Subject: Collaborative robot arm for our rental fleet

Hello,

We rent automation by the month to machine shops and packers. We need a six-axis collaborative robot arm that can load a machine beside people, without a fence. We would take about 400 a year. Our units are moved often, bolted down by whoever is on shift, knocked, and hosed off with coolant still on them.

The arm must carry 20 kg at the flange, gripper included, out to 1,412 mm from the base's turning axis. It should repeat within ±0.1 mm. The base must turn at least 180° either way. We need 80°/s or more on the three axes nearest the floor and 110°/s or more on the three at the wrist. People will lead it by hand from the wrist to teach it. It must notice when it touches someone, and hold its load when the power goes. ISO 10218-1 and ISO/TS 15066 apply, and the whole arm must be IP67. Our lifting gear limits it to 120 kg.

It bolts to our floor plates, which have four M16 threads on a 234 mm square. Grippers fit ISO 9409-1-80-6-M8. They need two 6 mm air lines, Ethernet and 24 V signals at the wrist, with nothing running along the outside of the arm for people to snag. The controller cabinet comes separately. It holds the servo amplifiers and the stop circuit, gives 200 V to the motors, and may draw 1.5 kVA on average.

Our depot must be able to reach the cable run and its clamps while the arm stays on its floor plate. After a flat battery, a fitter must be able to find each axis's zero by eye.

We expect you to have a machine shop with turning, milling, sheet work and finishing, and the usual outside suppliers of castings, forgings, mouldings, heat treatment, electronics, motors, gears and bearings.

Regards,
Fleet engineering

The designer's answer:

**What the second axis has to hold**

The reach fixes the skeleton. I take 725 mm for the upper arm, 475 for the forearm, and 200 from the last bend to the flange. The wrist sits 184 mm to the side, so that it can swing past the forearm. From the base axis that gives √(1,400² + 184²) = 1,412 mm.

The second axis, J2, sees the worst load, with the arm level. The payload alone is 20 × 9.81 × 1.40 = 275 N m. With the arm's own weight I estimate 657 N m, and 683 in the worst pose. That settles the largest drive: a size 50 strain wave gear of 160:1, rated at 688 N m. Its 5.8 N m motor gives 5.8 × 161 × 0.75 = 700 N m, so the gear is the limit. The next size down gives 344 N m and would fail.

A planetary gear would be sturdier, but one arc minute of backlash is 0.4 mm at 1.4 m, four times the permitted error. Strain wave gears have practically none, and they leave room for a hole through the middle.

J1 carries no gravity torque on a level floor, but J2's torque reaches its bearing as tilt: at least 683 N m at rest, and more in a hard stop. The next size down allows 849, so J1 gets the same unit as J2, which allows 1,487. J2's peak of 1,534 is just above that, so the controller has to limit it. When the power goes, J2's brake can reach 1,610 without the controller, so the tilt in that stop must be worked out before release. J3 needs about 9.81 × (20 × 0.675 + 22 × 0.41) = 220 N m and gets 344. At J4 the side offset matters: the payload gives 20 × 9.81 × √(0.184² + 0.2²) = 53 N m, and the wrist brings it to about 73, against 90. J5 needs about 47 of its 87 N m. J6 sees only loads that hang off its axis, and takes the same unit as J5.

J4 could use the wrist's gear for torque. I estimate up to 436 N m of tilt there in motion, though, and that gear's bearing allows 258. So J4 has the small motor on the next gear size, which allows 580.

**Six drives that must not run into each other**

The obvious layout puts two drives in each elbow-shaped housing. It doesn't fit. J3's drive reaches 112 mm behind its housing's face, and the elbow has 100 mm from that face to the crossing of the axes. J4's drive would come in at a right angle and meet it. So no short housing with a right-angled bend gets more than one drive: J1 goes in the base, J2 and J3 in the upper arm, J4 and J5 in the forearm, J6 in the wrist. Shoulder and elbow hold no motors.

Contact could be judged from motor current. The gear loses about a quarter of its torque, however: 0.25 × 688 = 172 N m at J2, or 123 N at the flange, which is too coarse beside people. Each joint therefore drives its link through a steel ring with 16 spokes. Two separate strain gauge bridges read it, each with its own electronics and bus pair. The same signal serves hand guiding, with two buttons on the wrist.

The large sensor is held to its link by twelve M8 of class 12.9. At 29.5 kN a screw and a friction of 0.15 they hold 12 × 29.5 × 0.15 × 43 = 2,283 N m, above the gear's 1,534 peak. A torque wrench can leave the preload 1.6 times lower, though, which holds only 1,427, so these screws must be tightened by angle. A steel clamp ring spreads their pull over the aluminium.

Each motor has a spring-applied brake. J2's gives 10 × 161 = 1,610 N m at the joint, well over 683.

**Links that are hollow, tight and smooth**

At 400 a year, die-casting tools are hard to justify, and a metal core couldn't be drawn out of these bent hollows. Milling the upper arm from solid would start with a block of about 940 × 234 × 210 mm, or 125 kg, and the cutter still couldn't reach round inside. Sand castings in A356 round one core suit the base and the links, aged to T6 and milled only at seats and joint faces. The upper arm's tube is 124 mm across with a 6 mm wall. Under J2's full peak it sees 1,534,000 / 62,600 = 25 MPa, against a yield of about 165; the hubs with their openings are still to be calculated.

The seven curved covers are sand cast too, because they take the knocks. The small flat plates on the base are laser-cut stainless steel. Shafts, sensors and gear lids are turned from 42CrMo4. The encoder caps are moulded in PC-ABS, since their thin walls, pockets and slots come out of the tool in one go.

Water can enter at the turning gaps and at the covers. At each gap a lip seal in one link runs on a stainless track on the other. The track has a long cone, so that the lip opens as the links are pushed together. The gap outside is 1 mm, too small for a finger. Under the covers, 1 mm rubber gaskets are pressed to 0.8.

A dress pack along the outside would be easy to replace, but the brief rules it out. Up to sixteen lines run as one loom through the joints' hollow shafts. It fits in 25 mm as far as J3 and in 20 mm beyond, against free bores of 39, 32 and 23 mm. What limits it is twist. Each link anchors the loom once, and loops give length between anchors: 0.6 m for J4's ±210° is 350° a metre, the most of the six, and 0.9 m for J3's ±290° is 322°. That needs finely stranded cores and a life test.

**Putting it together and getting back in**

Each actuator is built and tested on the bench, then bolted into its link from the output side. Links are joined from the base upward on two guide studs. Shoulder and elbow have a slanted opening through which a straight driver reaches the screws of both their joints. The wrist has no such line to the lower half of J5's circle. So a flange goes onto J5's sensor in the open, the wrist slides over it, and six M5 in the upper half hold it. The harness is threaded through before boards and clamps are screwed down, and the covers close last.

**Check against the brief**

- 20 kg at 1,412 mm: to be tested by measuring J2's torque, and only with the load's centre at the flange's face, where J2 holds 683 of its 688 N m by estimate. This is the thinnest margin. A load centred 100 mm ahead of the flange adds 20 N m and goes over the rating, so such grippers need a lower payload until lighter castings from the upper arm to the wrist bring J2's measured torque with them under 688 N m.
- Repeatability of ±0.1 mm: to be tested.
- Base travel: met, ±210°. There are no hard stops, and the harness relies on the safety controller's limits.
- Speeds: not shown yet. I set 105, 90 and 135°/s, then 130, 180 and 180, but only while nobody is near. J1's motor must turn 105 × 161 / 6 = 2,818 rpm for that, and the motor data list no speed; the maker's curves at 200 V have to confirm it.
- Hand guiding: not met yet, and still to be tested. The sensors and the wrist buttons are there, but the feel depends on the control. ISO 10218-1 also asks for an emergency stop and a three-position enabling switch near the gripper; the wrist has neither, so both must be added.
- Contact sensing and the rest of both standards: to be tested, but full speed beside people will fail. J1 swings the flange at 1.83 × 1.41 = 2.6 m/s, where the load alone hits a chest with some 1,500 N; ISO/TS 15066 allows 280. A safety scanner must watch for people, and the safety controller must slow the arm near them, to a speed set by measured impacts.
- Holding without power: met by the brakes' ratings. Nobody can push J2 off a pinned person, though, at 1,610 / 1.41 = 1,140 N: the cabinet needs a battery-fed brake release, used with the arm held up.
- IP67: to be tested. The sealing land narrows to about 3.3 mm at the shoulder's cover, and the gaskets are pressed least at the noses of the upper arm's two covers. The leak test starts there. IP67 covers dipping, not hosing, so a jet test with the fleet's coolant is needed too.
- 120 kg: met. I aim for 97.5 kg, but my link-by-link estimate adds up to 107, so weight has to come out of the castings to get there.
- Floor plate, tool flange and wrist services: met, with four 18 mm holes on a 234 mm square, six M8 on an 80 mm circle, two air ports, an Ethernet socket and a signal socket.
- Nothing along the outside: met.
- 200 V: met. 1.5 kVA on average: to be tested. Lifting at J2's full speed takes 683 × 1.57 / 0.75 = 1,430 W from one motor, so it depends on the duty.
- Access to the cable run and clamps: met, through covers, base plates and tool flange. The base's clamp faces down and needs an angled key. The encoders of J1 and J4 are the exceptions to easy service, because their drives have to come out first.
- Zero by eye: met on J2 and J5 only, with engraved lines across five joints and a line and a mark at the sixth. The other four turn past 180°, so their marks also meet a full turn out, with the loom overwound; a stripe along it must show under the covers which way to unwind.
- Volume of 400 a year: the processes suit it. Cost: not costed.

**Hard blows, pinned people, missing wrist switches and an overwound loom**

The model that follows has none of these changes yet. All hold up its release, the lighter castings only if J2 measures over 688 N m with 20 kg at the flange's face.

design.py (build123d, millimetres) builds the pieces and their assembly, and ends with product, the parts list, where each made piece names the folder of its shop programs. Its other words: bodies: what moves as one, the first standing still; joins: how the copies of a body hold; joints: a tree, each at 0 in the pose drawn; couples: gears, screws, belts and cables; cables: drawn only; order: each copy with the way it comes from, and how far; show: about six seconds of the product at work; stands: false if it is held, hung or bolted down; mounted: what a wall, door or bench holds; yearly: how many are made in a year; spec: the ratings, loads, sizes and flows of such a product; drives: what moves each axis; tools: tool points with their payload; tolerances: datums, sizes and fits that matter, by piece. Part 1 of 4:

FILE: design.py
"""Six-axis collaborative robot arm, 20 kg payload, 1412 mm reach."""

import functools
import math
from types import SimpleNamespace

from build123d import *


# ---------------------------------------------------------------- axes
SHOULDER_HEIGHT, UPPER_ARM, FOREARM, WRIST_OFFSET, FLANGE_REACH = 360, 725, 475, 184, 200
POSE = {"J1": -16, "J2": 32, "J3": 21, "J4": -2, "J5": 39, "J6": 0}  # from home: upper arm upright, forearm level
TRAVEL = {"J1": 210, "J2": 180, "J3": 290, "J4": 210, "J5": 180, "J6": 210}
SPEED = {"J1": 105, "J2": 90, "J3": 135, "J4": 130, "J5": 180, "J6": 180}
# The face of the housing that holds each drive, from the nearest crossing of two axes
J1_FACE, J2_FACE, J3_FACE, J4_FACE, J5_FACE, J6_FACE = 170, 157, 100, 116, 85, 100

# ---------------------------------------------------------------- fits and screws
SLIP, BOND, GAP = 0.04, 0.06, 1  # play of a pilot, of a bonded seat, and between two links
LEAD_IN, EDGE = 0.5, 0.4  # chamfers: at fits, and on the cut edges that a hand meets
STOCK, BACK_STOCK = 2.5, 1.5  # on the faces of castings that are machined, and on those reached through a bore
PITCH = {2.5: 0.45, 3: 0.5, 4: 0.7, 5: 0.8, 6: 1, 8: 1.25, 16: 2}
TAP_DRILL = {2.5: 2.05, 3: 2.5, 4: 3.3, 5: 4.2, 6: 5, 8: 6.8}
CLEAR = {2.5: 2.9, 3: 3.4, 4: 4.5, 5: 5.5, 6: 6.6, 8: 9, 16: 18}
HEAD = {3: 5.5, 4: 7, 5: 8.5, 6: 10, 8: 13, 16: 24}  # ISO 4762
KEY_AF = {3: 2.5, 4: 3, 5: 4, 6: 5, 8: 6, 16: 14}
COUNTERSINK = {2.5: 5.6, 3: 6.72}  # ISO 10642
SPOT = {3: 7, 4: 8, 5: 10, 6: 11, 8: 14, 16: 32}
PIN_D, PIN_LENGTH, PIN_HOLE = 4, 10, 6  # ISO 2338; it stands half in each piece
REAM_STOCK, PIN_SLIP, PIN_PRESS = 0.2, 0.03, 0.02

# ---------------------------------------------------------------- the four sizes of actuator
# An actuator's z runs toward its output, from the face on which its flange seats. kit: the size whose motor, brake, encoder and seals it has.
# nose: by how much the tip of the joint seal's track is thinner than the track, to DIN 3760.
LARGE = SimpleNamespace(
    name="Large", kit="Large", shell=234, skirt=217, sunk=0, ledge=16, track=4, spigot=6, band=17, lip=(200, 220), nose=7, plate=14, floor=14.5,
    gear=50, ratio=160, rated=688, peak=1534, tilt=1487, od=214, pcd=200, m=8, bolt=60, tack=(4, 45), flange=12, pilot=184,
    hat=3, race=32, length=63, teeth=24, split=172, spline=168, spline_pcd=154, cup=127, cam=22, cam_screw=(4, 14), cam_seal=62, sleeve=48, cords=(176, 134),
    ring=16, ring_bolt=30, hub=104, hub_pcd=86, hub_m=8, hub_n=12, hub_bolt=30, spoke=4.5, root=3, tube=42, tube_wall=1.5, port=57,
    bore=46, journal=60, bearing=(78, 10), bearing_name="61812", bearing_kn=11.4, oil_seal=(72, 8), boss=88, web=7, tail=56,
    stator=130, stack=25, overhang=9, air_gap=96, rotor=80, torque=5.8, motor_peak=16, amps=6, barrel=146,
    brake=20, brake_m=4, brake_torque=10, brake_angles=(105, 225, 345), cap_angles=(0, 150, 292, 324), leads=59, rear_turn=18, disc=84, cable=7,
    grams=dict(flexspline=530, race=2900, spline=4300, cam=1600, stack=840, windings=700, rotor=410, field=1450, coil=260, armature=140, lining=120, disc=60, inner=70, outer=55))
MEDIUM = SimpleNamespace(
    name="Medium", kit="Medium", shell=190, skirt=173, sunk=0, ledge=13, track=3, spigot=6, band=13, lip=(160, 176), nose=7, plate=12, floor=8,
    gear=40, ratio=120, rated=382, peak=802, tilt=849, od=170, pcd=158, m=6, bolt=50, tack=(4, 35), flange=10, pilot=144,
    hat=2.5, race=26, length=51, teeth=19, split=136, spline=134, spline_pcd=122, cup=102, cam=17, cam_screw=(3, 8), cam_seal=52, sleeve=40, cords=(140, 107),
    ring=13, ring_bolt=25, hub=84, hub_pcd=72, hub_m=6, hub_n=12, hub_bolt=25, spoke=3.2, root=3, tube=35, tube_wall=1.5, port=57,
    bore=38, journal=50, bearing=(65, 7), bearing_name="61810", bearing_kn=6.1, oil_seal=(58, 4), boss=75, web=6, tail=48,
    stator=100, stack=20, overhang=6, air_gap=75, rotor=62, torque=3.8, motor_peak=10.6, amps=3.8, barrel=115,
    brake=18, brake_m=3, brake_torque=4.5, brake_angles=(90, 210, 330), cap_angles=(0, 150, 300), leads=45, rear_turn=10, disc=72, cable=6,
    grams=dict(flexspline=310, race=1520, spline=2070, cam=780, stack=405, windings=260, rotor=205, field=850, coil=80, armature=57, lining=75, disc=45, inner=35, outer=27))
SMALL = SimpleNamespace(
    name="Small", kit="Small", shell=156, skirt=144, sunk=0, ledge=10, track=3, spigot=6, band=13, lip=(125, 140), nose=5.5, plate=9, floor=7,
    gear=25, ratio=100, rated=87, peak=204, tilt=258, od=110, pcd=102, m=4, bolt=35, tack=(3, 25), flange=9, pilot=92,
    hat=2.5, race=17.5, length=34, teeth=12, split=86, spline=84, spline_pcd=77, cup=63.5, cam=15, cam_screw=(3, 8), cam_seal=42, sleeve=30, cords=(90, 66),
    ring=10, ring_bolt=20, hub=54, hub_pcd=42, hub_m=5, hub_n=8, hub_bolt=20, spoke=1.6, root=1.75, tube=25, tube_wall=1, port=33,
    bore=28, journal=40, bearing=(52, 7), bearing_name="61808", bearing_kn=4.4, oil_seal=(47, 4), boss=59, web=6, tail=38,
    stator=76, stack=16, overhang=6, air_gap=54, rotor=44, torque=1.2, motor_peak=3.4, amps=1.6, barrel=90,
    brake=16, brake_m=3, brake_torque=1.5, brake_angles=(90, 210, 330), cap_angles=(0, 150, 300), leads=33.5, rear_turn=0, disc=56, cable=5,
    grams=dict(flexspline=130, race=465, spline=510, cam=200, stack=220, windings=125, rotor=90, field=490, coil=15, armature=18, lining=45, disc=27, inner=17, outer=15))
# J4 needs no more torque than the wrist's axes, but its output bearing carries the whole forearm: the small motor on the next size of gear
INTERMEDIATE = SimpleNamespace(**vars(SMALL) | dict(
    name="Intermediate", skirt=141, sunk=4, spigot=4.5, plate=14, floor=12,
    gear=32, rated=178, peak=433, tilt=580, od=142, pcd=132, m=5, bolt=40, tack=(3, 30), pilot=122,
    race=21, length=42, teeth=15, split=114, spline=108, spline_pcd=100, cup=81.5, cords=(118, 86),
    ring=12, hub=62, hub_pcd=50, hub_n=12, hub_bolt=25, spoke=2.2, root=3, port=37,
    grams=dict(flexspline=220, race=950, spline=1350, cam=450)))
KITS, SIZES = (LARGE, MEDIUM, SMALL), (LARGE, MEDIUM, INTERMEDIATE, SMALL)
GEAR_EFFICIENCY = 0.75
BOLTS, SPOKES, CAM_SCREWS = 12, 16, 4  # each spoke lies in line with one of the gear's output screws
TACK_ANGLE, FRAME_PIN_ANGLE = 15, 105
LID, LID_PLAY, CLAMP, SHIM, SEAL_TRACK = 2, 0.1, 3.04, 0.5, 0.15  # the last: by how much the oil seal's track is thinner than the bearings' seats
WINDING_GAP = 3  # of air between the end turns and all earthed metal
GAUGE_WAYS, GAUGE_GROOVE, GAUGE_LEAD = (135, 315), (2.4, 3.6), 1.2  # one way for each channel, across the sensor's hub
PILOT_DEPTH, REGISTER, MOUTH_DEPTH, LIP_WIDTH, SEAL_WIDTH = 6, 2, 9, 8, 7
CORD, GROOVE_WIDTH, GROOVE_DEPTH = 2, 2.7, 1.5  # O-ring in the frame's face
TRACK_M, TRACK_N, TRACK_SCREW, TRACK_THREAD, TRACK_GROOVE = 2.5, 6, 8, 6, (-3.65, -1)
KEY, KEY_LENGTH, KEY_DEPTH = 4, 10, 2.5  # DIN 6885 A 4 x 4 x 10
TRACK_LAND, TRACK_CONE, TRACK_TIP, TRACK_EDGE = 4, 20, 1, 0.3  # its cylinder inside the link, the angle of its lead-in, the wall at its tip, and its broken edges
CAP_HEIGHT, CAP_WALL, SCALLOP, CAP_DRAFT, BAY = 16, 2, 11, 1, 26
CAP_ROUND, CAP_CORNER, BAY_WALL = 1, 1.5, 1.6  # inside radii, at a floor and between two upright walls; outside they are one wall more
CAP_SLEEVE = (3.2, 5)  # of steel, in the caps that carry posts: the posts bear on the brake's core, and not on plastic
LEAD_ANGLE, LEAD_NOTCH, LEAD_SLOT = 270, 12, (10.2, 7.2)
MOTOR_LUG = (0.8, 4.4, 7)  # thickness, and the side and height of its barrel
DISC_HUB, DISC_THICK, DISC_POLES, SET_SCREW, SHAFT_FLAT, BOARD_HOLE = 6.5, 2, 10, 4, 0.5, 3.2
BOARD, BOARD_BOSS, BOARD_ANGLES, PLUG_SPACING = 1.6, 2, (60, 200), 22
MOTOR_PLUG = (10, 7, 9, 16)  # 3 mm pitch, 2 x 3: length, width, and how far it stands in and out of the cap
POWER_PLUG, POWER_FOOT = (41, 20, 14.5), (16, -14, 2)  # 5.7 mm pitch, 2 x 3, mated; its foot's hole from the rear and from the middle, and its thickness
BOARD_PLUG, PLUG_POLES = (1.25, 3.3, 4.3, 7.3), {"Bus": 6, "Encoder": 5, "Gauge": 4}  # JST GH header with its plug: pitch, ends, width, height
TORQUE_BOARD, POST_R, POST_ANGLES, POST = (40, 80), 35, (45, 225), 10
TORQUE_PLUGS, TORQUE_PLUG_R, GAUGE_PLUG_R = (102, 282), 32, 34
CLIP_BORES, CLIP_WALL, CLIP_ARM, CLIP_WIDTH, CLIP_POST = (20, 25), 1.5, 9, 10, 5
SADDLE_HOLES = [(0, -21), (0, 21)]  # the clip for the whole loom has an ear on each side
SHOULDER_CLIP, STUD_ANGLE = 65, 180  # how far from J1 the shoulder's clip stands; where the shoulder and the elbow have their earth screw

for s in SIZES:
    s.play = 0.06 if s.kit == "Small" else 0.08  # of the frame's and the sensor's pilots, and of the hubs on the shaft
    s.band_seat = s.shell - 5
    s.race_top = s.flange + s.hat + s.race
    s.depth = s.race_top + s.m + 1 + s.sunk  # the housing's face
    s.mouth = s.skirt + 3
    s.track_screwed = s.od > s.lip[0] - 7  # it covers the actuator, and has to come off with it
    s.spline_top = s.flange + s.length
    s.lid_top = s.spline_top + LID
    s.ring_top = s.spline_top + s.ring
    s.hub_top = s.ring_top + s.m + 3
    s.hub_thread = round(s.hub_bolt - s.plate - CLAMP + 1.5 * PITCH[s.hub_m] + 0.3, 1)
    s.sensor = s.spline + 8
    s.window = (s.hub / 2 + 1, (s.spline_pcd - HEAD[s.m]) / 2)  # the spokes run between these radii
    s.spoke_foot = s.lid_top + 1
    s.link_face = s.depth + s.track + GAP
    s.plate_top = s.hub_top + s.plate
    s.link_floor = s.hub_top + 1 + s.floor
    s.way = s.tube - 2 * s.tube_wall  # free bore for the harness
    s.tube_top = s.hub_top - GAUGE_GROOVE[1] - 1
    s.cam_top = s.spline_top - 1
    s.cam_back = s.cam_top - s.cam
    s.cam_seat = s.cam_top - SEAL_WIDTH - 0.5 - s.cam_screw[0]
    s.cam_pcd = (s.bore + s.journal) / 2
    s.shaft_end = s.cam_back + (2 if s.kit == "Small" else 3)
    s.boss_top = s.cam_back - 1
    s.seal_seat = s.web + s.bearing[1] + 1.5
    s.stack_top = s.web - WINDING_GAP - s.overhang
    s.stack_end = s.stack_top - s.stack
    s.rim = s.stack_end - s.overhang - WINDING_GAP - 1
    s.brake_pcd = (s.stator + s.barrel) / 2
    s.earth_r = s.stator / 2 + 3
    s.brake_back = s.rim - s.brake
    s.brake_bolt = 20 if s.brake > 16 else 16
    s.key_z = s.rim - 5.5
    s.board_z = s.brake_back - BOARD_BOSS
    s.disc_z = s.board_z - BOARD - 2.8
    s.cap_back = s.brake_back - CAP_HEIGHT
    s.tube_end = s.cap_back + CAP_WALL + 0.5
    s.cap_r = s.barrel / 2 - 5
    s.cap_hole = CLEAR[3] if s.kit == "Small" else CAP_SLEEVE[1]
    s.plug_r = s.barrel / 2 - 9.5
    s.plug_angle = round(BOARD_ANGLES[0] + math.degrees(PLUG_SPACING / s.plug_r))
    s.back_face = s.hub_pcd + HEAD[s.hub_m] + 2
    s.back_boss = max(s.back_face / 2 + 6, POST_R + 7)
    s.posts_on_ring = s.back_face / 2 > POST_R
    s.shaft_tail = s.disc_z - DISC_HUB
    s.brake_seat = s.rim - s.brake_bolt + 2 * s.brake_m

# ---------------------------------------------------------------- base
FOOT, FOOT_HEIGHT, FOOT_CORNER, ANCHORS, ANCHOR_M, POCKET = 275, 20, 16, 234, 16, 92
BASE_TOP, BASE_WALL, BASE_FLOOR = SHOULDER_HEIGHT - J1_FACE, 7, 9  # wall and floor
# height, half width, fullness (2 is round)
BASE_ROWS = [(-6, 137, 6.4), (22, 135.5, 6), (50, 131.5, 4.5), (78, 126, 3.1), (106, 122, 2.45), (134, 119.5, 2.14), (162, 118, 2.03), (196, 116.8, 2)]
SIDE_X, SIDE_WIDTH, SIDE_LOW, SIDE_HIGH, SIDE_CORNERS = 143, 108, 4, 104, (8, 30)
SIDE_SCREWS = [(-44, 14), (44, 14), (-38, 88), (38, 88)]
SIDE_WINDOW, SIDE_CORD, SIDE_MIDDLE = 72, 80, (0, (SIDE_LOW + SIDE_HIGH) / 2)  # the opening, and the O-ring in a groove round it
REAR_Y, REAR_LEAN, REAR_WIDTH, REAR_HIGH, REAR_CORNERS = 163, 6, 164, 128, (8, 48)
REAR_SCREWS = [(k * x, z) for k in (-1, 1) for x, z in ((75, 14), (75, 66), (59, 112))] + [(0, 11), (0, 121)]
REAR_WINDOW = (122, 96, 66, 32)
SIDE_PLATE, REAR_PLATE, PLATE_M, PLATE_THREAD = 3.04, 4.76, 3, 6
INLET, INLET_Z, INLET_SCREWS, INLET_CUTOUT = (140, 58, 29), 54, (130, 32), (113, 36)  # size 24B bulkhead housing
AIR_INLETS, EARTH_STUD, EARTH_LUG = [(-34, 98), (34, 98)], (0, 89), 1.5
BATTERY, INSERT = (50, 15, 16), 20
ANCHOR_WASHER, ANCHOR_LENGTH = (17, 30, 3), 40
MOUNTING_FACE = ANCHOR_LENGTH - ANCHOR_WASHER[2] - FOOT_HEIGHT  # top of the user's floor plate, into which the anchor bolts screw
NOTCH, NOTCH_CORNER = (30, 9, 3), 3  # reference face at the front: width, height, depth
MARK_Z, MARK_SPACING, MARK_M, MARK_DEPTH = 130, 22, 5, 7  # pairs of threads for the zeroing gauge

# ---------------------------------------------------------------- links
WALL, FLOOR_BLEND = 6, 12  # the last: the radius where a link's floor meets the boss on the torque sensor
SHOULDER_BALL, WRIST_BALL, WRIST_BALL_SUNK = 250, 184, 16
SHOULDER_BLEND, ELBOW_BLEND, WRIST_BLEND = 12, 14, 8
ELBOW_BOWL = [(8, 0.995), (-4, 1), (-16, 0.98), (-28, 0.92), (-39, 0.82), (-48, 0.68), (-55, 0.5)]  # height from the rim, share of its size
RIDGE_HEIGHT, RIDGE_WIDTH, RIDGE_CORNER, RIDGE_FADE, RIDGE_EDGE = 100, 62, 22, -48, 1.5
ARM_TUBE, ARM_LOW, ARM_HIGH, ARM_BLEND = 124, 258, 203, 20  # its axis beside J1, at J2 and at J3
FORE_TUBE, FLARE_END, FLARE_RUN, FORE_BLEND = 127, 178, 52, 10
HATCH_X, HATCH_Z, HATCH, HATCH_SCREWS, HATCH_SEAT, HATCH_THREAD, HATCH_WINDOW = 44, -289, (124, 84), (100, 64), 4, 8.5, (80, 44)
FORE_CLIP, FORE_BOSS, FORE_CLIP_THREAD = (44, 9, -278), 13, 7  # the seat of the harness's clip, across from the hatch
# J5's sensor carries a flange. The wrist is screwed to its upper half, which a straight driver reaches under the slanted cover
WRIST_FLANGE, WRIST_PCD, WRIST_M, WRIST_BOLT, WRIST_SCREWS, WRIST_SPACING = 112, 100, 5, 25, 6, 28
WRIST_BORE, WRIST_PILOT, WRIST_RING, WRIST_PAD, WRIST_STRIP = 86, 8, 7, 10, 12
COLLAR, COLLAR_END, COLLAR_ROOM, FITTING_Z, FITTING_FLAT, FITTING_SPOT = 124, 193, 82, -156, 60, 27
# A rubber insert, pushed into the collar's port, grips each line on its own, when the clamp ring squeezes it against the sensor
GROMMET_THICK, GROMMET_TIGHT, GROMMET_PCD, GROMMET_RIM, GROMMET_START, GROMMET_LINES = 10, 0.1, 15, 2, 52, ("Bus 2", "Air 1", "Tool", "Air 2", "Ethernet")
FITTINGS = {-146: "Air port", -106: "Tool socket", -66: "Air port", 34: "Port plug", 74: "Ethernet socket", 114: "Port plug"}
FITTING_THREAD = (16, 1.5)
# thread, its length, hexagon, barrel, height, mouth, its depth
FITTING_REACH, TAIL_PLUG = 19.5, (12, 9)  # the thread ends just inside the collar, where its lead is plugged on
SOCKET_FITTING, AIR_FITTING = (16, FITTING_REACH, 22, 19, 18, 12, 9), (16, FITTING_REACH, 19, 15, 15, 6, 12)
PLUG_FITTING, INLET_FITTING = (16, FITTING_REACH, 19, 18, 13, 8, 4), (10, 12, 14, 12, 18, 6, 14)
ZERO_MARK = (-90, -105, 4)  # angle, height and size of the collar's zero mark
ZERO_LINE, ZERO_DEPTH, ZERO_LENGTH = 1.6, 0.8, 5  # at home, a line runs across each blue ring and on into both castings
# ISO 9409-1-80-6-M8: a tool centres on 100 h8 or in 50 H7, and its pin goes into 8 H7
TOOL_PILOT, TOOL_PCD, TOOL_M, TOOL_N, TOOL_DEPTH, TOOL_CENTRE, TOOL_PIN = 100, 80, 8, 6, 11, 50, 8
FLANGE_OD, FLANGE_THICK, FLANGE_PCD, FLANGE_M, FLANGE_N, FLANGE_BOLT, FLANGE_SEAT, FLANGE_THREAD = 104, 18, 90, 4, 12, 20, 10, 11.5
FLANGE_EDGE = 0.25  # at the holes' mouths; it leaves a land beside the rim's chamfer
SPIGOT, SPIGOT_CORD, SPIGOT_GROOVE = 7, COLLAR_ROOM - 2 * GROOVE_DEPTH, (-4.65, -2)  # its O-ring shuts the collar

# ---------------------------------------------------------------- covers
GASKET, GASKET_GAP, RIM_WIDTH, RIM_THICK, RIM_THREAD, RIM_BOSS, COVER_WALL = 1, 0.8, 16, 10, 11, 18, 4
NOSE_FACE, NOSE_DRAFT = 12, 3  # the lower hub cover's joint face is wider at its nose, where the arm's seat falls away toward the tube
BUTTONS, BUTTON_FACE, BUTTON_THREAD, BUTTON_LENGTH, BUTTON_SPOT = [(0, -17), (0, 17)], 69, (19, 1), 22, 30
BUTTON_HOLE, BUTTON_FLATS, BUTTON_PANEL, BUTTON_REACH, NUT_SPOT = 19.2, 18, 5.5, 12, 33  # the flats turn the pins square to the board
PANEL_NUT_D, PANEL_NUT_PITCH, PANEL_NUT_AF, PANEL_NUT_T = *BUTTON_THREAD, 22, 3
DOME_BUTTON, FLUSH_BUTTON = (29, 21), (22, 3)
BLISTER, BLISTER_AT, BLISTER_ANGLES = 50, (84, 19), (58, -58)  # the swelling round two screws of the shoulder's cover: a ball, and its centre's radius and height
BUTTON_BOARD, BUTTON_PLUG, BUTTON_PIN, BUTTON_PINS = (44, 62), (-16, -21), 1, 7.62


def cover(name, x, z, slant, radii, rows, angles, m, lean=0, bulge=0, run_out=1):
    """radii: the rim, from +x round to -x; rows: height, half length, half width; angles: the screws on one side; bulge: toward -y;
    run_out: how far the inside runs on below the outside."""
    return SimpleNamespace(name=name, at=Location((x, 0, z), (0, slant, 0)), slant=slant, radii=radii, rows=rows, lean=lean, bulge=bulge, run_out=run_out, m=m,
                           angles=sorted({a % 360 for b in angles for a in (b, -b)}), inset=8.5,
                           seat=10 if m == 5 else 4, scoop=14.29 if m == 5 else 7.94, notch=8 if m == 5 else 0, screw=20 if m == 5 else 12)


SHOULDER_COVER = cover("Shoulder", 24, 24, 45, [132, 130, 125, 122, 121, 121, 121, 121, 121, 122, 125, 130, 132],
                       [(0, 132, 121), (14, 125, 116), (32, 104, 102), (48, 73, 75), (58, 38, 40), (61, 8, 8)], (0, 58, 92, 145), 5)
ELBOW_COVER = cover("Elbow", 14, 14, 48, [111, 111, 110, 108, 107, 106, 106, 106, 107, 108, 110, 111, 111],
                    [(0, 111, 106), (20, 98, 103), (38, 82, 95), (49, 66, 81), (55, 39, 48), (57, 7, 8)], (0, 56, 88, 120, 180), 5, lean=-0.1, bulge=8)
WRIST_COVER = cover("Wrist", 17, 35, 29, [91] * 7,
                    [(0, 91, 91), (20, 85, 88), (40, 74, 82), (56, 59, 70), (68, 37, 47), (73, 8, 9)], (36, 108, 180), 5, lean=-0.14)
LOWER_COVER = cover("Lower hub", -288, 0, -98.5, [146, 135, 122, 118, 118, 118, 117, 117, 117, 117, 117, 117, 118, 118, 118, 118, 118, 118, 118],
                    [(0, 118, 117), (8, 115, 114), (16, 103, 102), (25, 72, 72), (30.5, 36, 36), (32, 8, 8)], (30, 90, 150), 4)
UPPER_COVER = cover("Upper hub", -238, UPPER_ARM, -73, [99, 99, 99, 98, 98, 97, 96, 95, 95, 95, 95, 95, 96, 97, 98, 99, 104, 114, 120],
                    [(0, 99, 95), (7, 96, 92), (13, 85, 82), (20, 58, 56), (23.5, 30, 29), (24.5, 7, 7)], (30, 90, 145), 4)
FORE_COVER = cover("Wrist hub", -41, -FOREARM, -105, [83, 81, 80, 79, 79, 78, 78, 78, 79, 79, 80, 81, 81],
                   [(0, 81, 78), (7, 78, 75), (12, 69, 66), (17, 46, 45), (20, 24, 23), (21, 6, 6)], (30, 90, 150), 4, run_out=0.2)
COVERS = (SHOULDER_COVER, ELBOW_COVER, WRIST_COVER, LOWER_COVER, UPPER_COVER, FORE_COVER)


def joint(name, size, host, link, face, way, toward, link_face, link_toward, mark, home=Location(), turn=0):
    """host holds the actuator, link is bolted to its sensor. The harness leaves each of them toward its x, less turn.
    mark: the side of the link on which the zero line lies; home: how the link lies in the host there."""
    way = Vector(way)
    seat = lambda at, x: Location(Plane(Vector(at) - way * size.depth, x_dir=x, z_dir=way))
    return SimpleNamespace(name=name, size=size, host=host, link=link, turn=turn, in_host=seat(face, toward), in_link=seat(link_face, link_toward) * Rot(0, 0, -turn),
                           host_mark=seat(face, (home * Pos(mark)).position), link_mark=seat(link_face, mark))


def polar(r, angle):
    return r * math.cos(math.radians(angle)), r * math.sin(math.radians(angle))


UP, DOWN = (0, 0, 1), (0, 0, -1)
FRONT, J2_MARK, J4_MARK = (0, -1, 0), (0, *polar(1, 198)), (*polar(1, -25), 0)
CLIP_TURN = POST_ANGLES[0] - round(math.degrees(math.asin((CLIP_BORES[0] / 2 + CLIP_ARM) / POST_R)))  # where a post of the torque board carries a clip
J1 = joint("J1", LARGE, "base", "shoulder", (0, 0, BASE_TOP), (0, 0, 1), (0, 1, 0), (0, 0, -J1_FACE), FRONT, FRONT)
J2 = joint("J2", LARGE, "upper arm", "shoulder", (-J2_FACE, 0, 0), (1, 0, 0), (0, 0, 1), (-J2_FACE, 0, 0), (0, 0, -1), J2_MARK)
J3 = joint("J3", MEDIUM, "upper arm", "elbow", (-J3_FACE, 0, UPPER_ARM), (1, 0, 0), (0, 0, -1), (-J3_FACE, 0, 0), (0, 0, -1), FRONT, Rot(-90, 0, 0), CLIP_TURN)
J4 = joint("J4", INTERMEDIATE, "forearm", "elbow", (0, 0, -J4_FACE), (0, 0, 1), (-1, 0, 0), (0, 0, -J4_FACE), (-1, 0, 0), J4_MARK)
J5 = joint("J5", SMALL, "forearm", "wrist", (J5_FACE, 0, -FOREARM), (1, 0, 0), (0, 0, 1), (J5_FACE - WRIST_OFFSET, 0, 0), (0, 0, 1), FRONT, turn=CLIP_TURN)
J6 = joint("J6", SMALL, "wrist", "collar", (0, 0, -J6_FACE), (0, 0, -1), (1, 0, 0), (0, 0, -J6_FACE), (0, 1, 0), (*polar(1, ZERO_MARK[0]), 0))
JOINTS = (J1, J2, J3, J4, J5, J6)


# ================================================================ sketches and features
def circle_of(pcd, count, start=0):
    return [polar(pcd / 2, start + 360 * k / count) for k in range(count)]


def corners(points):
    """A closed polygon as corners (start, end, middle of the arc or None). A third number is a chamfer, or if negative a radius."""
    out = []
    for k, p in enumerate(points):
        here, size = Vector(*p[:2]), p[2] if len(p) > 2 else 0
        a, b = ((Vector(*q[:2]) - here).normalized() for q in (points[k - 1], points[(k + 1) % len(points)]))
        half = math.radians(a.get_angle(b)) / 2
        leg = size if size >= 0 else -size / math.tan(half)
        middle = here + (a + b).normalized() * (size - size / math.sin(half)) if size < 0 else None
        out.append((here + a * leg, here + b * leg, middle))
    return out


def outline_moves(points):
    """The same as a chain of lines and arcs (start, middle or None, end), in which arcs of one circle are joined."""
    moves, found = [], corners(points)
    for (start, end, middle), following in zip(found, found[1:] + found[:1]):
        if middle is not None and moves and moves[-1][1] is not None and (Edge.make_three_point_arc(*moves[-1]).arc_center - Edge.make_three_point_arc(start, middle, end).arc_center).length < 1e-4:
            moves[-1] = (moves[-1][0], start, end)
        elif (end - start).length > 1e-6:
            moves.append((start, middle, end))
        if (following[0] - end).length > 1e-6:
            moves.append((end, None, following[0]))
    return moves


def polygon(points, plane=Plane.XY):
    return plane.location * Face(Wire([Edge.make_line(a, b) if middle is None else Edge.make_three_point_arc(a, middle, b) for a, middle, b in outline_moves(points)]))


def section(points):
    """The half section of a round piece, from (radius, z)."""
    return polygon(points, Plane.XZ)


def ring(inner, outer, low, high, edge=0):
    return [(inner / 2, low, edge), (outer / 2, low, edge), (outer / 2, high, edge), (inner / 2, high, edge)]


def turned(points, at=Location()):
    return at * Solid.revolve(section(points), 360, Axis.Z)


def rod(d, start, end):
    start, end = Vector(start), Vector(end)
    return Solid.make_cylinder(d / 2, (end - start).length, Plane(start, z_dir=end - start))


def beyond(at, offset=0, size=420):
    """All that lies above the plane of at."""
    return at * Solid.make_box(size, size, size / 2, Plane((-size / 2, -size / 2, offset)))


def holes(places, d, z0, z1, at=Location()):
    add([at * rod(d, (x, y, z0), (x, y, z1)) for x, y in places], mode=Mode.SUBTRACT)


def tapped(places, m, top, depth, at=Location()):
    """Blind threads; a negative depth runs upward."""
    holes(places, m, top + math.copysign(1, depth), top - depth, at)
    holes(places, TAP_DRILL[m], top, top - depth - math.copysign(3 * PITCH[m], depth), at)


def reamed(places, d, top, depth, at=Location()):
    holes(places, d, top + math.copysign(1, depth), top - depth, at)
    holes(places, round(d - REAM_STOCK, 1), top, top - depth - math.copysign(1, depth), at)


def countersunk(places, m, top):
    with Locations(*[(x, y, top) for x, y in places]):
        CounterSinkHole(CLEAR[m] / 2, COUNTERSINK[m] / 2, top, 90)


def zero_line(s, at, z0, z1):
    """On the x side of at."""
    add(prism(oblong(6, ZERO_LINE, ZERO_LINE / 2), at * Pos(s.shell / 2 - ZERO_DEPTH + 3, 0), z0, z1), mode=Mode.SUBTRACT)


def blend(solid, radius, chosen):
    """Rounds the creases for which chosen(edge, kinds of its two faces) holds."""
    sides = {}
    for face in solid.faces():
        for edge in face.edges():
            sides.setdefault(edge, []).append(face)
    creases = [e for e, f in sides.items() if len(f) == 2 and chosen(e, {f[0].geom_type, f[1].geom_type}) and f[0].normal_at(e @ 0.5).get_angle(f[1].normal_at(e @ 0.5)) > 2]
    return solid.fillet(radius, creases)


def face_edges(part, at):
    """The outline of the machined face that lies in the plane of at."""
    plane = Plane(at)
    faces = [face for face in part.faces().filter_by(plane) if abs(plane.to_local_coords(face.center()).Z) < 0.001]
    return max((face.outer_wire() for face in faces), key=lambda wire: wire.length).edges()


def closed_curve(points):
    return Wire([Edge.make_spline(points, periodic=True, parameters=list(range(len(points) + 1)))])


def rim_point(c, r, angle):
    x, y = polar(r, angle)
    return x, y - c.bulge * math.sin(math.radians(angle)) ** 2


def rim_curve(c, less=0, z=0, along=1, across=1, shift=0):
    radii = [*c.radii, *c.radii[-2:0:-1]]
    points = [rim_point(c, r - less, 360 * k / len(radii)) for k, r in enumerate(radii)]
    return closed_curve([(shift + along * x, across * y, z) for x, y in points])


def cover_screws(c):
    step = 180 / (len(c.radii) - 1)
    places = []
    for angle in c.angles:
        k, part = divmod(min(angle, 360 - angle) / step, 1)
        r = c.radii[int(k)] * (1 - part) + c.radii[min(int(k) + 1, len(c.radii) - 1)] * part
        places.append(rim_point(c, round(r - c.inset), angle))
    return places


# ================================================================ what the castings share
OVERRUN = 40  # the bodies below run this far past the faces that are machined


def drive_pocket(j):
    """The cored room in front of the ledge that carries an actuator, and the hole through that ledge."""
    s = j.size
    return turned([(0, -s.ledge - 5), (s.pilot / 2 - STOCK, -s.ledge - 5), (s.pilot / 2 - STOCK, STOCK), (s.skirt / 2, STOCK, -2),
                   (s.skirt / 2, s.depth + OVERRUN), (0, s.depth + OVERRUN)], j.in_host)


def drive_wall(j):
    """What the room behind the ledge keeps clear of."""
    s = j.size
    flat = max(s.skirt / 2 - 4, (s.pcd + s.m) / 2 + 1)
    return turned([(0, -s.ledge), (flat, -s.ledge), (flat + 6, -s.ledge - 6), (s.shell / 2, -s.ledge - 6), (s.shell / 2, s.depth + OVERRUN), (0, s.depth + OVERRUN)], j.in_host)


def track_screws(s):
    return circle_of(s.shell - 6.5, TRACK_N, 30)


def drive_seat(j):
    s, at = j.size, j.in_host
    mouth, ledge, pilot = s.mouth / 2, s.od / 2 + 1, s.pilot / 2
    shoulder = [(ledge, s.depth - MOUTH_DEPTH), (mouth, s.depth - MOUTH_DEPTH)] * (ledge < mouth)
    add(turned([(0, -s.ledge - 1), (pilot, -s.ledge - 1), (pilot, 0, LEAD_IN), (ledge, 0), *shoulder,
                (mouth, s.depth, LEAD_IN), (s.shell / 2 - EDGE, s.depth), (s.shell / 2 + 2, s.depth - 2 - EDGE), (s.shell / 2 + 2, s.depth + OVERRUN + 1), (0, s.depth + OVERRUN + 1)], at), mode=Mode.SUBTRACT)
    holes(circle_of(s.pcd, BOLTS), s.m, 1, -s.ledge - 4, at)
    reamed([polar(s.pcd / 2, FRAME_PIN_ANGLE)], PIN_D + PIN_SLIP, 0, PIN_HOLE, at)
    if s.track_screwed:
        tapped(track_screws(s), TRACK_M, s.depth, TRACK_THREAD, at)
    zero_line(s, j.host_mark, s.depth - ZERO_LENGTH, s.depth + 1)


def sensor_pocket(j):
    """The cored dish in which a link takes the gear's output and the torque sensor."""
    s = j.size
    cored = s.port / 2 - STOCK
    return turned([(0, s.link_face - OVERRUN), (s.lip[1] / 2 - 3, s.link_face - OVERRUN), (s.lip[1] / 2 - 3, s.link_face + LIP_WIDTH + 4, -3), (s.sensor / 2 + 4, s.hub_top + 1, -3),
                   (s.hub / 2 + 12, s.hub_top + 1, -FLOOR_BLEND), (s.hub / 2 + 3, s.hub_top - REGISTER - 2), (cored, s.hub_top - REGISTER - 2), (cored, s.plate_top + 6), (0, s.plate_top + 6)], j.in_link)


def sensor_wall(j):
    """The back of that dish."""
    s = j.size
    flat, back, top = s.back_boss, s.link_floor, s.plate_top + BACK_STOCK
    boss = [(flat + 8, back, -FLOOR_BLEND), (flat, top, -3)] * (back < top)
    return turned([(0, s.link_face - OVERRUN), (s.shell / 2, s.link_face - OVERRUN), (s.shell / 2, back - s.floor + 2), (s.sensor / 2 + 5, back, -3), *boss, (0, top)], j.in_link)


def hub_screws(s):
    """The gauges' ways and the board's posts lie midway between two of them."""
    return circle_of(s.hub_pcd, s.hub_n, GAUGE_WAYS[0] + 180 / s.hub_n)


def hub_pin(s):
    return polar(s.hub_pcd / 2, GAUGE_WAYS[0] - 360 / s.hub_n)


POSTS = [polar(POST_R, a) for a in POST_ANGLES]
CLIP_PLACES = [(SHOULDER_CLIP, y) for _, y in SADDLE_HOLES]


def stud_place(s):
    return polar(s.back_boss + 16, STUD_ANGLE)


def floor_threads(j):
    """In the dish's floor: the earth screw of a link that holds no motor, and the posts of the shoulder's clip."""
    return [(stud_place(j.size), 4)] * (j in (J1, J3)) + [(place, 3) for place in CLIP_PLACES] * (j is J1)


def sensor_holes(s, at):
    holes(hub_screws(s), CLEAR[s.hub_m], s.hub_top - 1, s.plate_top + 2, at)
    holes([hub_pin(s)], PIN_D + PIN_SLIP, s.hub_top - 1, s.plate_top + 2, at)
    holes(POSTS, CLEAR[3] if s.posts_on_ring else 3, s.hub_top - 4, s.plate_top + 2, at)


def link_seat(j, inside):
    """The seats of the blue ring and the lip seal, and whatever section goes on from there to the axis."""
    s = j.size
    seal, seat, outside = s.lip[1] / 2, (s.band_seat - BOND) / 2, (RIDGE_HEIGHT + 6 if j is J4 else s.shell / 2 + 3)
    low, bottom = s.link_face - OVERRUN - 1, s.link_face + LIP_WIDTH
    add(turned([(0, low), (outside, low), (outside, s.link_face + s.band), (seat, s.link_face + s.band), (seat, s.link_face, LEAD_IN), (seal, s.link_face, LEAD_IN), (seal, bottom),
                (inside[0][0], bottom), *inside], j.in_link), mode=Mode.SUBTRACT)
    zero_line(s, j.link_mark, s.link_face + s.band - 1, s.link_face + s.band + ZERO_LENGTH)


def hub_register(s):
    return [(s.hub / 2, s.hub_top - REGISTER, LEAD_IN), (s.hub / 2, s.hub_top), (s.port / 2, s.hub_top), (s.port / 2, s.plate_top)]


def sensor_seat(j):
    s, at = j.size, j.in_link
    link_seat(j, [(s.hub / 2 + 9, s.hub_top - REGISTER), *hub_register(s), (s.back_face / 2, s.plate_top), (s.back_face / 2, s.plate_top + 2), (0, s.plate_top + 2)])
    sensor_holes(s, at)
    for place, m in floor_threads(j):
        holes([place], m, s.hub_top, s.link_floor + 1, at)


def opening(c):
    depth = RIM_THICK + (0 if c is ELBOW_COVER else 3)
    return c.at * Solid.extrude(Face(rim_curve(c, RIM_WIDTH, -depth)), (0, 0, depth + OVERRUN))


def rim(c, size=420):
    """What the room keeps clear of under a cover: the rim, and a boss that keeps each thread blind."""
    return [beyond(c.at, -RIM_THICK, size), *(c.at * rod(c.m + 8, (x, y, -RIM_BOSS), (x, y, 0)) for x, y in cover_screws(c))]


def cover_seat(c):
    add(beyond(c.at), mode=Mode.SUBTRACT)
    tapped(cover_screws(c), c.m, 0, RIM_THREAD, c.at)


def cored(inside, walls, pockets):
    with BuildPart() as room:
        add(inside)
        for wall in walls:
            add(wall, mode=Mode.SUBTRACT)
        for pocket in pockets:
            add(pocket)
    return room.part


def between_barrels(edge, kinds):
    return GeomType.CYLINDER in kinds and kinds <= {GeomType.CYLINDER, GeomType.SPHERE}


# ================================================================ base
def base_loft(wall=0):
    def row(z, half, n):
        ways = [polar(1, 360 * k / 32) for k in range(32)]
        curve = closed_curve([(x * r, y * r, z) for x, y in ways for r in [(half - wall) / (abs(x) ** n + abs(y) ** n) ** (1 / n)]]).edge()
        return Wire([curve.trim(k / 8, (k + 1) / 8) for k in range(8)])
    return Solid.make_loft([row(*r) for r in (BASE_ROWS[:-2] if wall else BASE_ROWS)])


def arch(width, low, high, radii, lean=0):
    """The outline of a plate on the base, x across and y up."""
    return [(-width / 2, low, -radii[0]), (width / 2, low, -radii[0]), (width / 2 - lean, high, -radii[1]), (-width / 2 + lean, high, -radii[1])]


def oblong(length, width, r):
    return [(-length / 2, -width / 2, -r), (length / 2, -width / 2, -r), (length / 2, width / 2, -r), (-length / 2, width / 2, -r)]


def window(width, height, middle, top=14):
    return arch(width, middle - height / 2, middle + height / 2, (14, top))


SIDES = [Location(Plane((k * SIDE_X, 0, 0), x_dir=(0, k, 0), z_dir=(k, 0, 0))) for k in (1, -1)]
REAR = Location(Plane((0, REAR_Y, 0), x_dir=(-1, 0, 0), z_dir=(0, *polar(1, REAR_LEAN))))
MARKS = [Rot(0, 0, a) * Location(Plane((0, -BASE_ROWS[5][1], MARK_Z), x_dir=(1, 0, 0), z_dir=(0, -1, 0))) for a in (0, 90)]
MARK_HOLES = [(-MARK_SPACING / 2, 0), (MARK_SPACING / 2, 0)]
ANCHOR_PLACES = [(x * ANCHORS / 2, y * ANCHORS / 2) for x in (-1, 1) for y in (-1, 1)]


def prism(points, at, z0, z1):
    return at * Solid.extrude(polygon(points, Plane.XY.offset(z0)), (0, 0, z1 - z0))


def bolt_pockets(wall=0):
    with BuildPart() as pockets:
        with BuildSketch(Plane.XY.offset(FOOT_HEIGHT + 1 if not wall else 0)):
            with GridLocations(2 * (POCKET - wall) + 100, 2 * (POCKET - wall) + 100, 2, 2):
                RectangleRounded(100, 100, 6 + wall)
        extrude(amount=130, taper=-1.2)
    return pockets.part


def side_boss():
    return arch(SIDE_WIDTH + 6, -STOCK, SIDE_HIGH + 1, (0, SIDE_CORNERS[1] + 1), 2.3)


def rear_boss():
    return arch(REAR_WIDTH + 8, -20, REAR_HIGH + 1, (0, REAR_CORNERS[1] + 1), 3.2)


@functools.cache
def base_skin():
    with BuildPart() as skin:
        with BuildSketch(Plane.XY.offset(-STOCK)):
            RectangleRounded(FOOT + 1, FOOT + 1, FOOT_CORNER)
        extrude(amount=FOOT_HEIGHT + STOCK + 1, taper=1.2)
        add(base_loft())
        add(bolt_pockets(), mode=Mode.SUBTRACT)
        for side in SIDES:
            add(prism(side_boss(), side, -60, STOCK))
        add(prism(rear_boss(), REAR, -70, STOCK))
        add(beyond(Location((0, 0, -STOCK), (180, 0, 0)), size=500), mode=Mode.SUBTRACT)
    return skin.part


@functools.cache
def base_room():
    with BuildPart() as inside:
        add(base_loft(BASE_WALL))
        add(bolt_pockets(BASE_WALL + 1), mode=Mode.SUBTRACT)
        for side in SIDES:
            add(prism(arch(SIDE_WIDTH - 10, 0, SIDE_HIGH - BASE_WALL, (0, 24)), side, -60, -9))
        add(prism(arch(REAR_WIDTH - 10, -10, REAR_HIGH - BASE_WALL, (0, REAR_CORNERS[1] - 6)), REAR, -70, -9))
        add(beyond(Location((0, 0, BASE_FLOOR), (180, 0, 0))), mode=Mode.SUBTRACT)
    windows = [side * rod(SIDE_WINDOW, (*SIDE_MIDDLE, -12), (*SIDE_MIDDLE, OVERRUN)) for side in SIDES] + [prism(window(*REAR_WINDOW), REAR, -12, OVERRUN)]
    return cored(inside.part, [beyond(J1.in_host, -LARGE.ledge)], [drive_pocket(J1), *windows])


def notch_outline():
    x, y = NOTCH[0] / 2, NOTCH[2] - FOOT / 2
    return [(x, y - 10), (x, y, -NOTCH_CORNER), (-x, y, -NOTCH_CORNER), (-x, y - 10)]


def make_base():
    with BuildPart() as base:
        add(base_skin())
        add(base_room(), mode=Mode.SUBTRACT)
        add(beyond(Rot(180, 0, 0), size=500), mode=Mode.SUBTRACT)
        drive_seat(J1)
        holes(ANCHOR_PLACES, CLEAR[ANCHOR_M], -1, FOOT_HEIGHT + 2)
        holes(ANCHOR_PLACES, SPOT[ANCHOR_M], FOOT_HEIGHT, FOOT_HEIGHT + 2)
        for face, screws in [(SIDES[0], SIDE_SCREWS), (SIDES[1], SIDE_SCREWS), (REAR, REAR_SCREWS)]:
            add(beyond(face), mode=Mode.SUBTRACT)
            tapped(screws, PLATE_M, 0, PLATE_THREAD, face)
        add([turned(groove_section(SIDE_CORD, 0), side * Pos(SIDE_MIDDLE)) for side in SIDES], mode=Mode.SUBTRACT)
        add(prism(notch_outline(), Location(), -1, NOTCH[1]), mode=Mode.SUBTRACT)
        for mark in MARKS:
            tapped(MARK_HOLES, MARK_M, 0, MARK_DEPTH, mark)
        chamfer(ShapeList(dict.fromkeys(edge for face in (Location(), *SIDES, REAR) for edge in face_edges(base.part, face))), EDGE)
    return base.part


def side_outline():
    return arch(SIDE_WIDTH, SIDE_LOW, SIDE_HIGH, SIDE_CORNERS)


def rear_outline():
    return arch(REAR_WIDTH, SIDE_LOW, REAR_HIGH, REAR_CORNERS)


INLET_HOLES = [(x * INLET_SCREWS[0] / 2, INLET_Z + y * INLET_SCREWS[1] / 2) for x in (-1, 1) for y in (-1, 1)]
AIR_THREAD = (10, 1)


def inlet_cutout():
    return arch(INLET_CUTOUT[0], INLET_Z - INLET_CUTOUT[1] / 2, INLET_Z + INLET_CUTOUT[1] / 2, (3, 3))


def make_side_plate():
    with BuildPart() as plate:
        extrude(polygon(side_outline()), SIDE_PLATE)
        countersunk(SIDE_SCREWS, PLATE_M, SIDE_PLATE)
    return plate.part


def make_connector_plate():
    with BuildPart() as plate:
        extrude(polygon(rear_outline()), REAR_PLATE)
        extrude(polygon(inlet_cutout()), REAR_PLATE, mode=Mode.SUBTRACT)
        countersunk(REAR_SCREWS, PLATE_M, REAR_PLATE)
        holes(INLET_HOLES + [EARTH_STUD], 4, 0, REAR_PLATE)
        holes(AIR_INLETS, AIR_THREAD[0], 0, REAR_PLATE)
    return plate.part


def make_connector_gasket():
    with BuildPart() as gasket:
        extrude(polygon(rear_outline()), GASKET)
        extrude(polygon(window(*REAR_WINDOW)), GASKET, mode=Mode.SUBTRACT)
        holes(REAR_SCREWS, CLEAR[PLATE_M], 0, GASKET)
    return gasket.part


# ================================================================ shoulder, elbow and wrist housings
def ball_body(d, ball, centre, x_end, z_end, slant):
    """Two barrels, along -x and -z, that meet in a ball."""
    with BuildPart() as body:
        with Locations(Location(centre, (0, slant, 0))):
            Sphere(ball / 2)
        add(Rot(0, -90, 0) * rod(d, (0, 0, 5), (0, 0, x_end + OVERRUN)))
        add(rod(d, (0, 0, -5), (0, 0, -z_end - OVERRUN)))
    return body.part.solid()


def shoulder_body(wall=0):
    return ball_body(LARGE.shell - 2 * wall, SHOULDER_BALL - 2 * wall, (0, 0, 0), J2_FACE - 10, J1_FACE - 10, SHOULDER_COVER.slant)


@functools.cache
def shoulder_skin():
    return blend(shoulder_body(), SHOULDER_BLEND, between_barrels)


@functools.cache
def shoulder_room():
    return cored(shoulder_body(WALL), [sensor_wall(J1), sensor_wall(J2), *rim(SHOULDER_COVER)], [sensor_pocket(J1), sensor_pocket(J2), opening(SHOULDER_COVER)])


def make_shoulder():
    with BuildPart() as housing:
        add(shoulder_skin())
        add(shoulder_room(), mode=Mode.SUBTRACT)
        cover_seat(SHOULDER_COVER)
        sensor_seat(J1)
        sensor_seat(J2)
        chamfer(face_edges(housing.part, SHOULDER_COVER.at), EDGE)
    return housing.part


def ridge_outline(wall=0):
    """The J4 barrel with the flat ridge on its -y side, as a polygon whose corners are all rounded."""
    r, top, half = SMALL.shell / 2 - wall, RIDGE_HEIGHT - wall, RIDGE_WIDTH / 2
    touch = math.atan2(half, top) + math.acos(r / math.hypot(half, top))
    side = -r * math.tan((math.pi / 2 - touch) / 2)
    return [(-half, -top, -RIDGE_CORNER), (half, -top, -RIDGE_CORNER), (r, side, -r), (r, r, -r), (-r, r, -r), (-r, side, -r)]

def elbow_body(wall=0):
    r, top, start = MEDIUM.shell / 2 - wall, RIDGE_HEIGHT - wall, RIDGE_FADE
    with BuildPart() as barrel:
        add(prism(ridge_outline(wall), Location(), -J4_FACE - OVERRUN + 10, 0))
        extrude(polygon([(-top - 8, start - 40), (-top + 12, start + 60), (-top - 8, start + 60)], Plane.YZ), 90, both=True, mode=Mode.SUBTRACT)
    with BuildPart() as body:
        add(turned([(0, -r), (r, -r, -r), (r, J3_FACE + OVERRUN - 10), (0, J3_FACE + OVERRUN - 10)], Rot(0, -90, 0) * Rot(0, 0, 180)))
        add(barrel.part)
        if wall:
            add(turned([(0, -48), (55, -48), (88, -26), (98, -5), (0, -5)], ELBOW_COVER.at * Pos(0, -ELBOW_COVER.bulge, 0)))
        else:
            add(ELBOW_COVER.at * Solid.make_loft([rim_curve(ELBOW_COVER, 0, z, share, share) for z, share in ELBOW_BOWL]))
    return body.part.solid()


@functools.cache
def elbow_skin():
    def between_the_faces(edge, kinds):
        middle = edge @ 0.5
        return middle.X > -J3_FACE and middle.Z > -J4_FACE and (ELBOW_COVER.at.inverse() * Pos(middle)).position.Z < 0
    return blend(elbow_body(), ELBOW_BLEND, between_the_faces)


@functools.cache
def elbow_room():
    ridge = Solid.make_box(200, 75, 80, Plane((-100, -SMALL.shell / 2 - 45, -J4_FACE + 27 - 80)))
    return cored(elbow_body(WALL), [sensor_wall(J3), sensor_wall(J4), ridge, *rim(ELBOW_COVER)], [sensor_pocket(J3), sensor_pocket(J4), opening(ELBOW_COVER)])


def make_elbow():
    with BuildPart() as housing:
        add(elbow_skin())
        add(elbow_room(), mode=Mode.SUBTRACT)
        cover_seat(ELBOW_COVER)
        sensor_seat(J3)
        sensor_seat(J4)
        chamfer(face_edges(housing.part, ELBOW_COVER.at), EDGE)
    return housing.part


def wrist_body(wall=0):
    centre = (WRIST_COVER.at * Pos(0, 0, -WRIST_BALL_SUNK)).position
    return ball_body(SMALL.shell - 2 * wall, WRIST_BALL - 2 * wall, centre, WRIST_OFFSET - J5_FACE - 10, J6_FACE - 10, WRIST_COVER.slant)


@functools.cache
def wrist_skin():
    return blend(wrist_body(), WRIST_BLEND, between_barrels)


WRIST_AT = J5.in_link * Rot(0, 0, J5.turn)  # x points up, toward the cover
WRIST_ARC = WRIST_SPACING * (WRIST_SCREWS - 1)
WRIST_HOLES, WRIST_PIN = [polar(WRIST_PCD / 2, WRIST_SPACING * k - WRIST_ARC / 2) for k in range(WRIST_SCREWS)], polar(WRIST_PCD / 2, 180)
WRIST_SEAT, WRIST_SPOT = SMALL.plate_top + WRIST_PAD, WRIST_PCD + WRIST_STRIP + 2


def upper_half(points, angle):
    return WRIST_AT * Rot(0, 0, -angle / 2) * Solid.revolve(section(points), angle, Axis.Z)


def wrist_pocket():
    """The cored dish in which the wrist takes J5's sensor and flange."""
    s, pilot, bore = SMALL, WRIST_FLANGE / 2 - STOCK, WRIST_BORE / 2 - STOCK
    return turned([(0, s.link_face - OVERRUN), (s.lip[1] / 2 - 3, s.link_face - OVERRUN), (s.lip[1] / 2 - 3, s.link_face + LIP_WIDTH + 4, -3), (pilot, s.plate_top - WRIST_PILOT, -3),
                   (pilot, s.plate_top - STOCK, -2), (bore, s.plate_top - STOCK), (bore, WRIST_SEAT + 6), (0, WRIST_SEAT + 6)], J5.in_link)


def wrist_walls():
    """The ring behind that dish, the pad for the screws, and the bridge from the pad to the cover's rim."""
    s, back, top = SMALL, SMALL.plate_top + WRIST_RING, WRIST_SEAT + BACK_STOCK
    return [turned([(0, s.link_face - OVERRUN), (s.shell / 2, s.link_face - OVERRUN), (s.shell / 2, s.hub_top - 5), (WRIST_SPOT / 2 + 5, back, -3), (0, back)], J5.in_link),
            upper_half([(WRIST_BORE / 2 - 6, back - 2), (WRIST_SPOT / 2 + 3, back - 2), (WRIST_SPOT / 2 + 1, top), (WRIST_BORE / 2 - 6, top)], WRIST_ARC + 22),
            upper_half(ring(WRIST_SPOT, s.shell + 10, s.hub_top - 6, back + 1), 2 * WRIST_SPACING)]


@functools.cache
def wrist_room():
    return cored(wrist_body(WALL - 0.5), [*wrist_walls(), drive_wall(J6), *rim(WRIST_COVER)], [wrist_pocket(), drive_pocket(J6), opening(WRIST_COVER)])


def make_wrist():
    s, pilot, mouth = SMALL, WRIST_FLANGE / 2, SMALL.plate_top - WRIST_PILOT
    with BuildPart() as housing:
        add(wrist_skin())
        add(wrist_room(), mode=Mode.SUBTRACT)
        cover_seat(WRIST_COVER)
        link_seat(J5, [(pilot + 3, mouth), (pilot, mouth), (pilot, s.plate_top), (WRIST_BORE / 2, s.plate_top), (WRIST_BORE / 2, WRIST_SEAT + 2), (0, WRIST_SEAT + 2)])
        add(upper_half(ring(WRIST_BORE - 2, WRIST_SPOT, WRIST_SEAT, WRIST_SEAT + 2), 180), mode=Mode.SUBTRACT)
        holes(WRIST_HOLES, CLEAR[WRIST_M], s.plate_top - 1, WRIST_SEAT + 1, WRIST_AT)
        holes([WRIST_PIN], PIN_D + PIN_SLIP, s.plate_top - 1, WRIST_SEAT, WRIST_AT)
        drive_seat(J6)
        chamfer(face_edges(housing.part, WRIST_COVER.at), EDGE)
    return housing.part


def wrist_flange_section():
    s, r = SMALL, (WRIST_FLANGE - SMALL.play) / 2
    return [*hub_register(s), (r, s.plate_top, 1), (r, s.hub_top - REGISTER, LEAD_IN)]


def make_wrist_flange():
    s, turn = SMALL, Rot(0, 0, J5.turn)
    with BuildPart() as flange:
        revolve(section(wrist_flange_section()), Axis.Z)
        sensor_holes(s, Location())
        holes(WRIST_HOLES, WRIST_M, s.hub_top - REGISTER, s.plate_top, turn)
        reamed([WRIST_PIN], PIN_D - PIN_PRESS, s.plate_top, PIN_HOLE, turn)
    return flange.part


def wrist_strip_face():
    with BuildSketch() as strip:
        SlotArc(Edge.make_circle(WRIST_PCD / 2, start_angle=-WRIST_ARC / 2, end_angle=WRIST_ARC / 2), WRIST_STRIP)
    return strip.face()


def make_wrist_clamp_strip():
    """It spreads the pull of the wrist's screws over the casting."""
    with BuildPart() as strip:
        extrude(wrist_strip_face(), CLAMP, dir=UP)
        holes(WRIST_HOLES, CLEAR[WRIST_M], 0, CLAMP)
    return strip.part


# ================================================================ upper arm and forearm
def upper_arm_body(wall=0):
    with BuildPart() as body:
        add(rod(LARGE.shell - 2 * wall, (-J2_FACE + OVERRUN - 10, 0, 0), (-ARM_LOW - 110, 0, 0)).rotate(Axis.X, 180))
        add(rod(MEDIUM.shell - 2 * wall, (-J3_FACE + OVERRUN - 10, 0, UPPER_ARM), (-ARM_HIGH - 120, 0, UPPER_ARM)))
        add(rod(ARM_TUBE - 2 * wall, (-ARM_LOW, 0, 0), (-ARM_HIGH, 0, UPPER_ARM)))
    return body.part.solid()


@functools.cache
def upper_arm_skin():
    return blend(upper_arm_body(), ARM_BLEND, between_barrels)


@functools.cache
def upper_arm_room():
    rims = [wall for c in (LOWER_COVER, UPPER_COVER) for wall in rim(c, 2 * max(c.radii) + 30)]
    return cored(blend(upper_arm_body(WALL), ARM_BLEND + WALL, between_barrels), [drive_wall(J2), drive_wall(J3), *rims],
                 [drive_pocket(J2), drive_pocket(J3), opening(LOWER_COVER), opening(UPPER_COVER)])


def upper_hub_chamfer(arm):
    """It runs round the barrel, and ends where the tube runs out into the cover's seat."""
    path, up = face_edges(arm, UPPER_COVER.at).sort_by(SortBy.LENGTH)[-1], way(UPPER_COVER.at, UP)
    out = (path % 0).cross(up)
    out *= math.copysign(1, out.dot(path @ 0 - UPPER_COVER.at.position))
    return Solid.sweep(polygon([(-EDGE - 1, 1), (1 - EDGE, -1), (2, 1)], Plane(path @ 0, x_dir=out, z_dir=out.cross(up))), path, is_frenet=True)


def make_upper_arm():
    with BuildPart() as arm:
        add(upper_arm_skin())
        add(upper_arm_room(), mode=Mode.SUBTRACT)
        cover_seat(LOWER_COVER)
        cover_seat(UPPER_COVER)
        drive_seat(J2)
        drive_seat(J3)
        chamfer(face_edges(arm.part, LOWER_COVER.at), EDGE)
        add(upper_hub_chamfer(arm.part), mode=Mode.SUBTRACT)
    return arm.part


HATCH_AT = Location(Plane((-HATCH_X, 0, HATCH_Z), x_dir=(0, 0, 1), z_dir=(-1, 0, 0)))
FORE_CLIP_AT = Location(Plane(FORE_CLIP, x_dir=DOWN, z_dir=(-1, 0, 0)))
HATCH_HOLES = [(x * HATCH_SCREWS[0] / 2, y * HATCH_SCREWS[1] / 2) for x in (-1, 1) for y in (-1, 1)]


def forearm_body(wall=0):
    flare, tube, top = SMALL.shell / 2 - wall, FORE_TUBE / 2 - wall, -J4_FACE + OVERRUN - 10
    with BuildPart() as body:
        revolve(section([(0, top), (0, -FOREARM), (tube, -FOREARM), (tube, -FLARE_END - FLARE_RUN + 8, -60), (flare, -FLARE_END - 8, -60), (flare, top)]), Axis.Z)
        add(rod(2 * flare, (J5_FACE + OVERRUN - 10, 0, -FOREARM), (-105, 0, -FOREARM)).rotate(Axis((0, 0, -FOREARM), (1, 0, 0)), 180))
    return body.part.solid()


@functools.cache
def forearm_skin():
    return blend(forearm_body(), FORE_BLEND, between_barrels)


@functools.cache
def forearm_room():
    length, width = HATCH
    pad = Solid.extrude(section([(-HATCH_X - 22, HATCH_Z - length / 2 - 22), (-HATCH_X + RIM_THICK - 1, HATCH_Z - length / 2 + 2), (-HATCH_X + RIM_THICK - 1, HATCH_Z + length / 2 - 2),
                                 (-HATCH_X - 22, HATCH_Z + length / 2 + 22)]).moved(Pos(0, -width, 0)), (0, 2 * width, 0))
    bosses = [HATCH_AT * rod(10, (x, y, -HATCH_THREAD - 5), (x, y, 0)) for x, y in HATCH_HOLES]
    bosses.append(turned([(0, BACK_STOCK), (FORE_BOSS / 2, BACK_STOCK), (FORE_BOSS / 2 + 1.5, -18), (0, -18)], FORE_CLIP_AT))
    return cored(forearm_body(WALL - 0.5), [drive_wall(J4), drive_wall(J5), pad, *bosses, *rim(FORE_COVER, 200)],
                 [drive_pocket(J4), drive_pocket(J5), opening(FORE_COVER), prism(oblong(*HATCH_WINDOW, 12), HATCH_AT, -RIM_THICK - 2, OVERRUN + 10)])


def hatch_ends(arm):
    """The two arcs in which the ends of the hatch's recess meet the tube."""
    ends = [arm.faces().sort_by_distance(point(HATCH_AT, k * (HATCH[0] + 1) / 2, 0, HATCH_SEAT))[0] for k in (-1, 1)]
    return [edge for face in ends for edge in face.edges().filter_by(GeomType.CIRCLE)]


def make_forearm():
    with BuildPart() as arm:
        add(forearm_skin())
        add(forearm_room(), mode=Mode.SUBTRACT)
        add(beyond(FORE_COVER.at, 0, 240), mode=Mode.SUBTRACT)
        tapped(cover_screws(FORE_COVER), FORE_COVER.m, 0, RIM_THREAD, FORE_COVER.at)
        drive_seat(J4)
        drive_seat(J5)
        add(prism(oblong(HATCH[0] + 1, FORE_TUBE, 0), HATCH_AT, 0, 30), mode=Mode.SUBTRACT)
        tapped(HATCH_HOLES, 4, 0, HATCH_THREAD, HATCH_AT)
        holes([(0, 0)], FORE_BOSS + 4, 0, BACK_STOCK + 1, FORE_CLIP_AT)
        tapped([(0, 0)], 3, 0, FORE_CLIP_THREAD, FORE_CLIP_AT)
        chamfer(face_edges(arm.part, FORE_COVER.at), EDGE)
        chamfer(hatch_ends(arm.part), EDGE)
    return arm.part
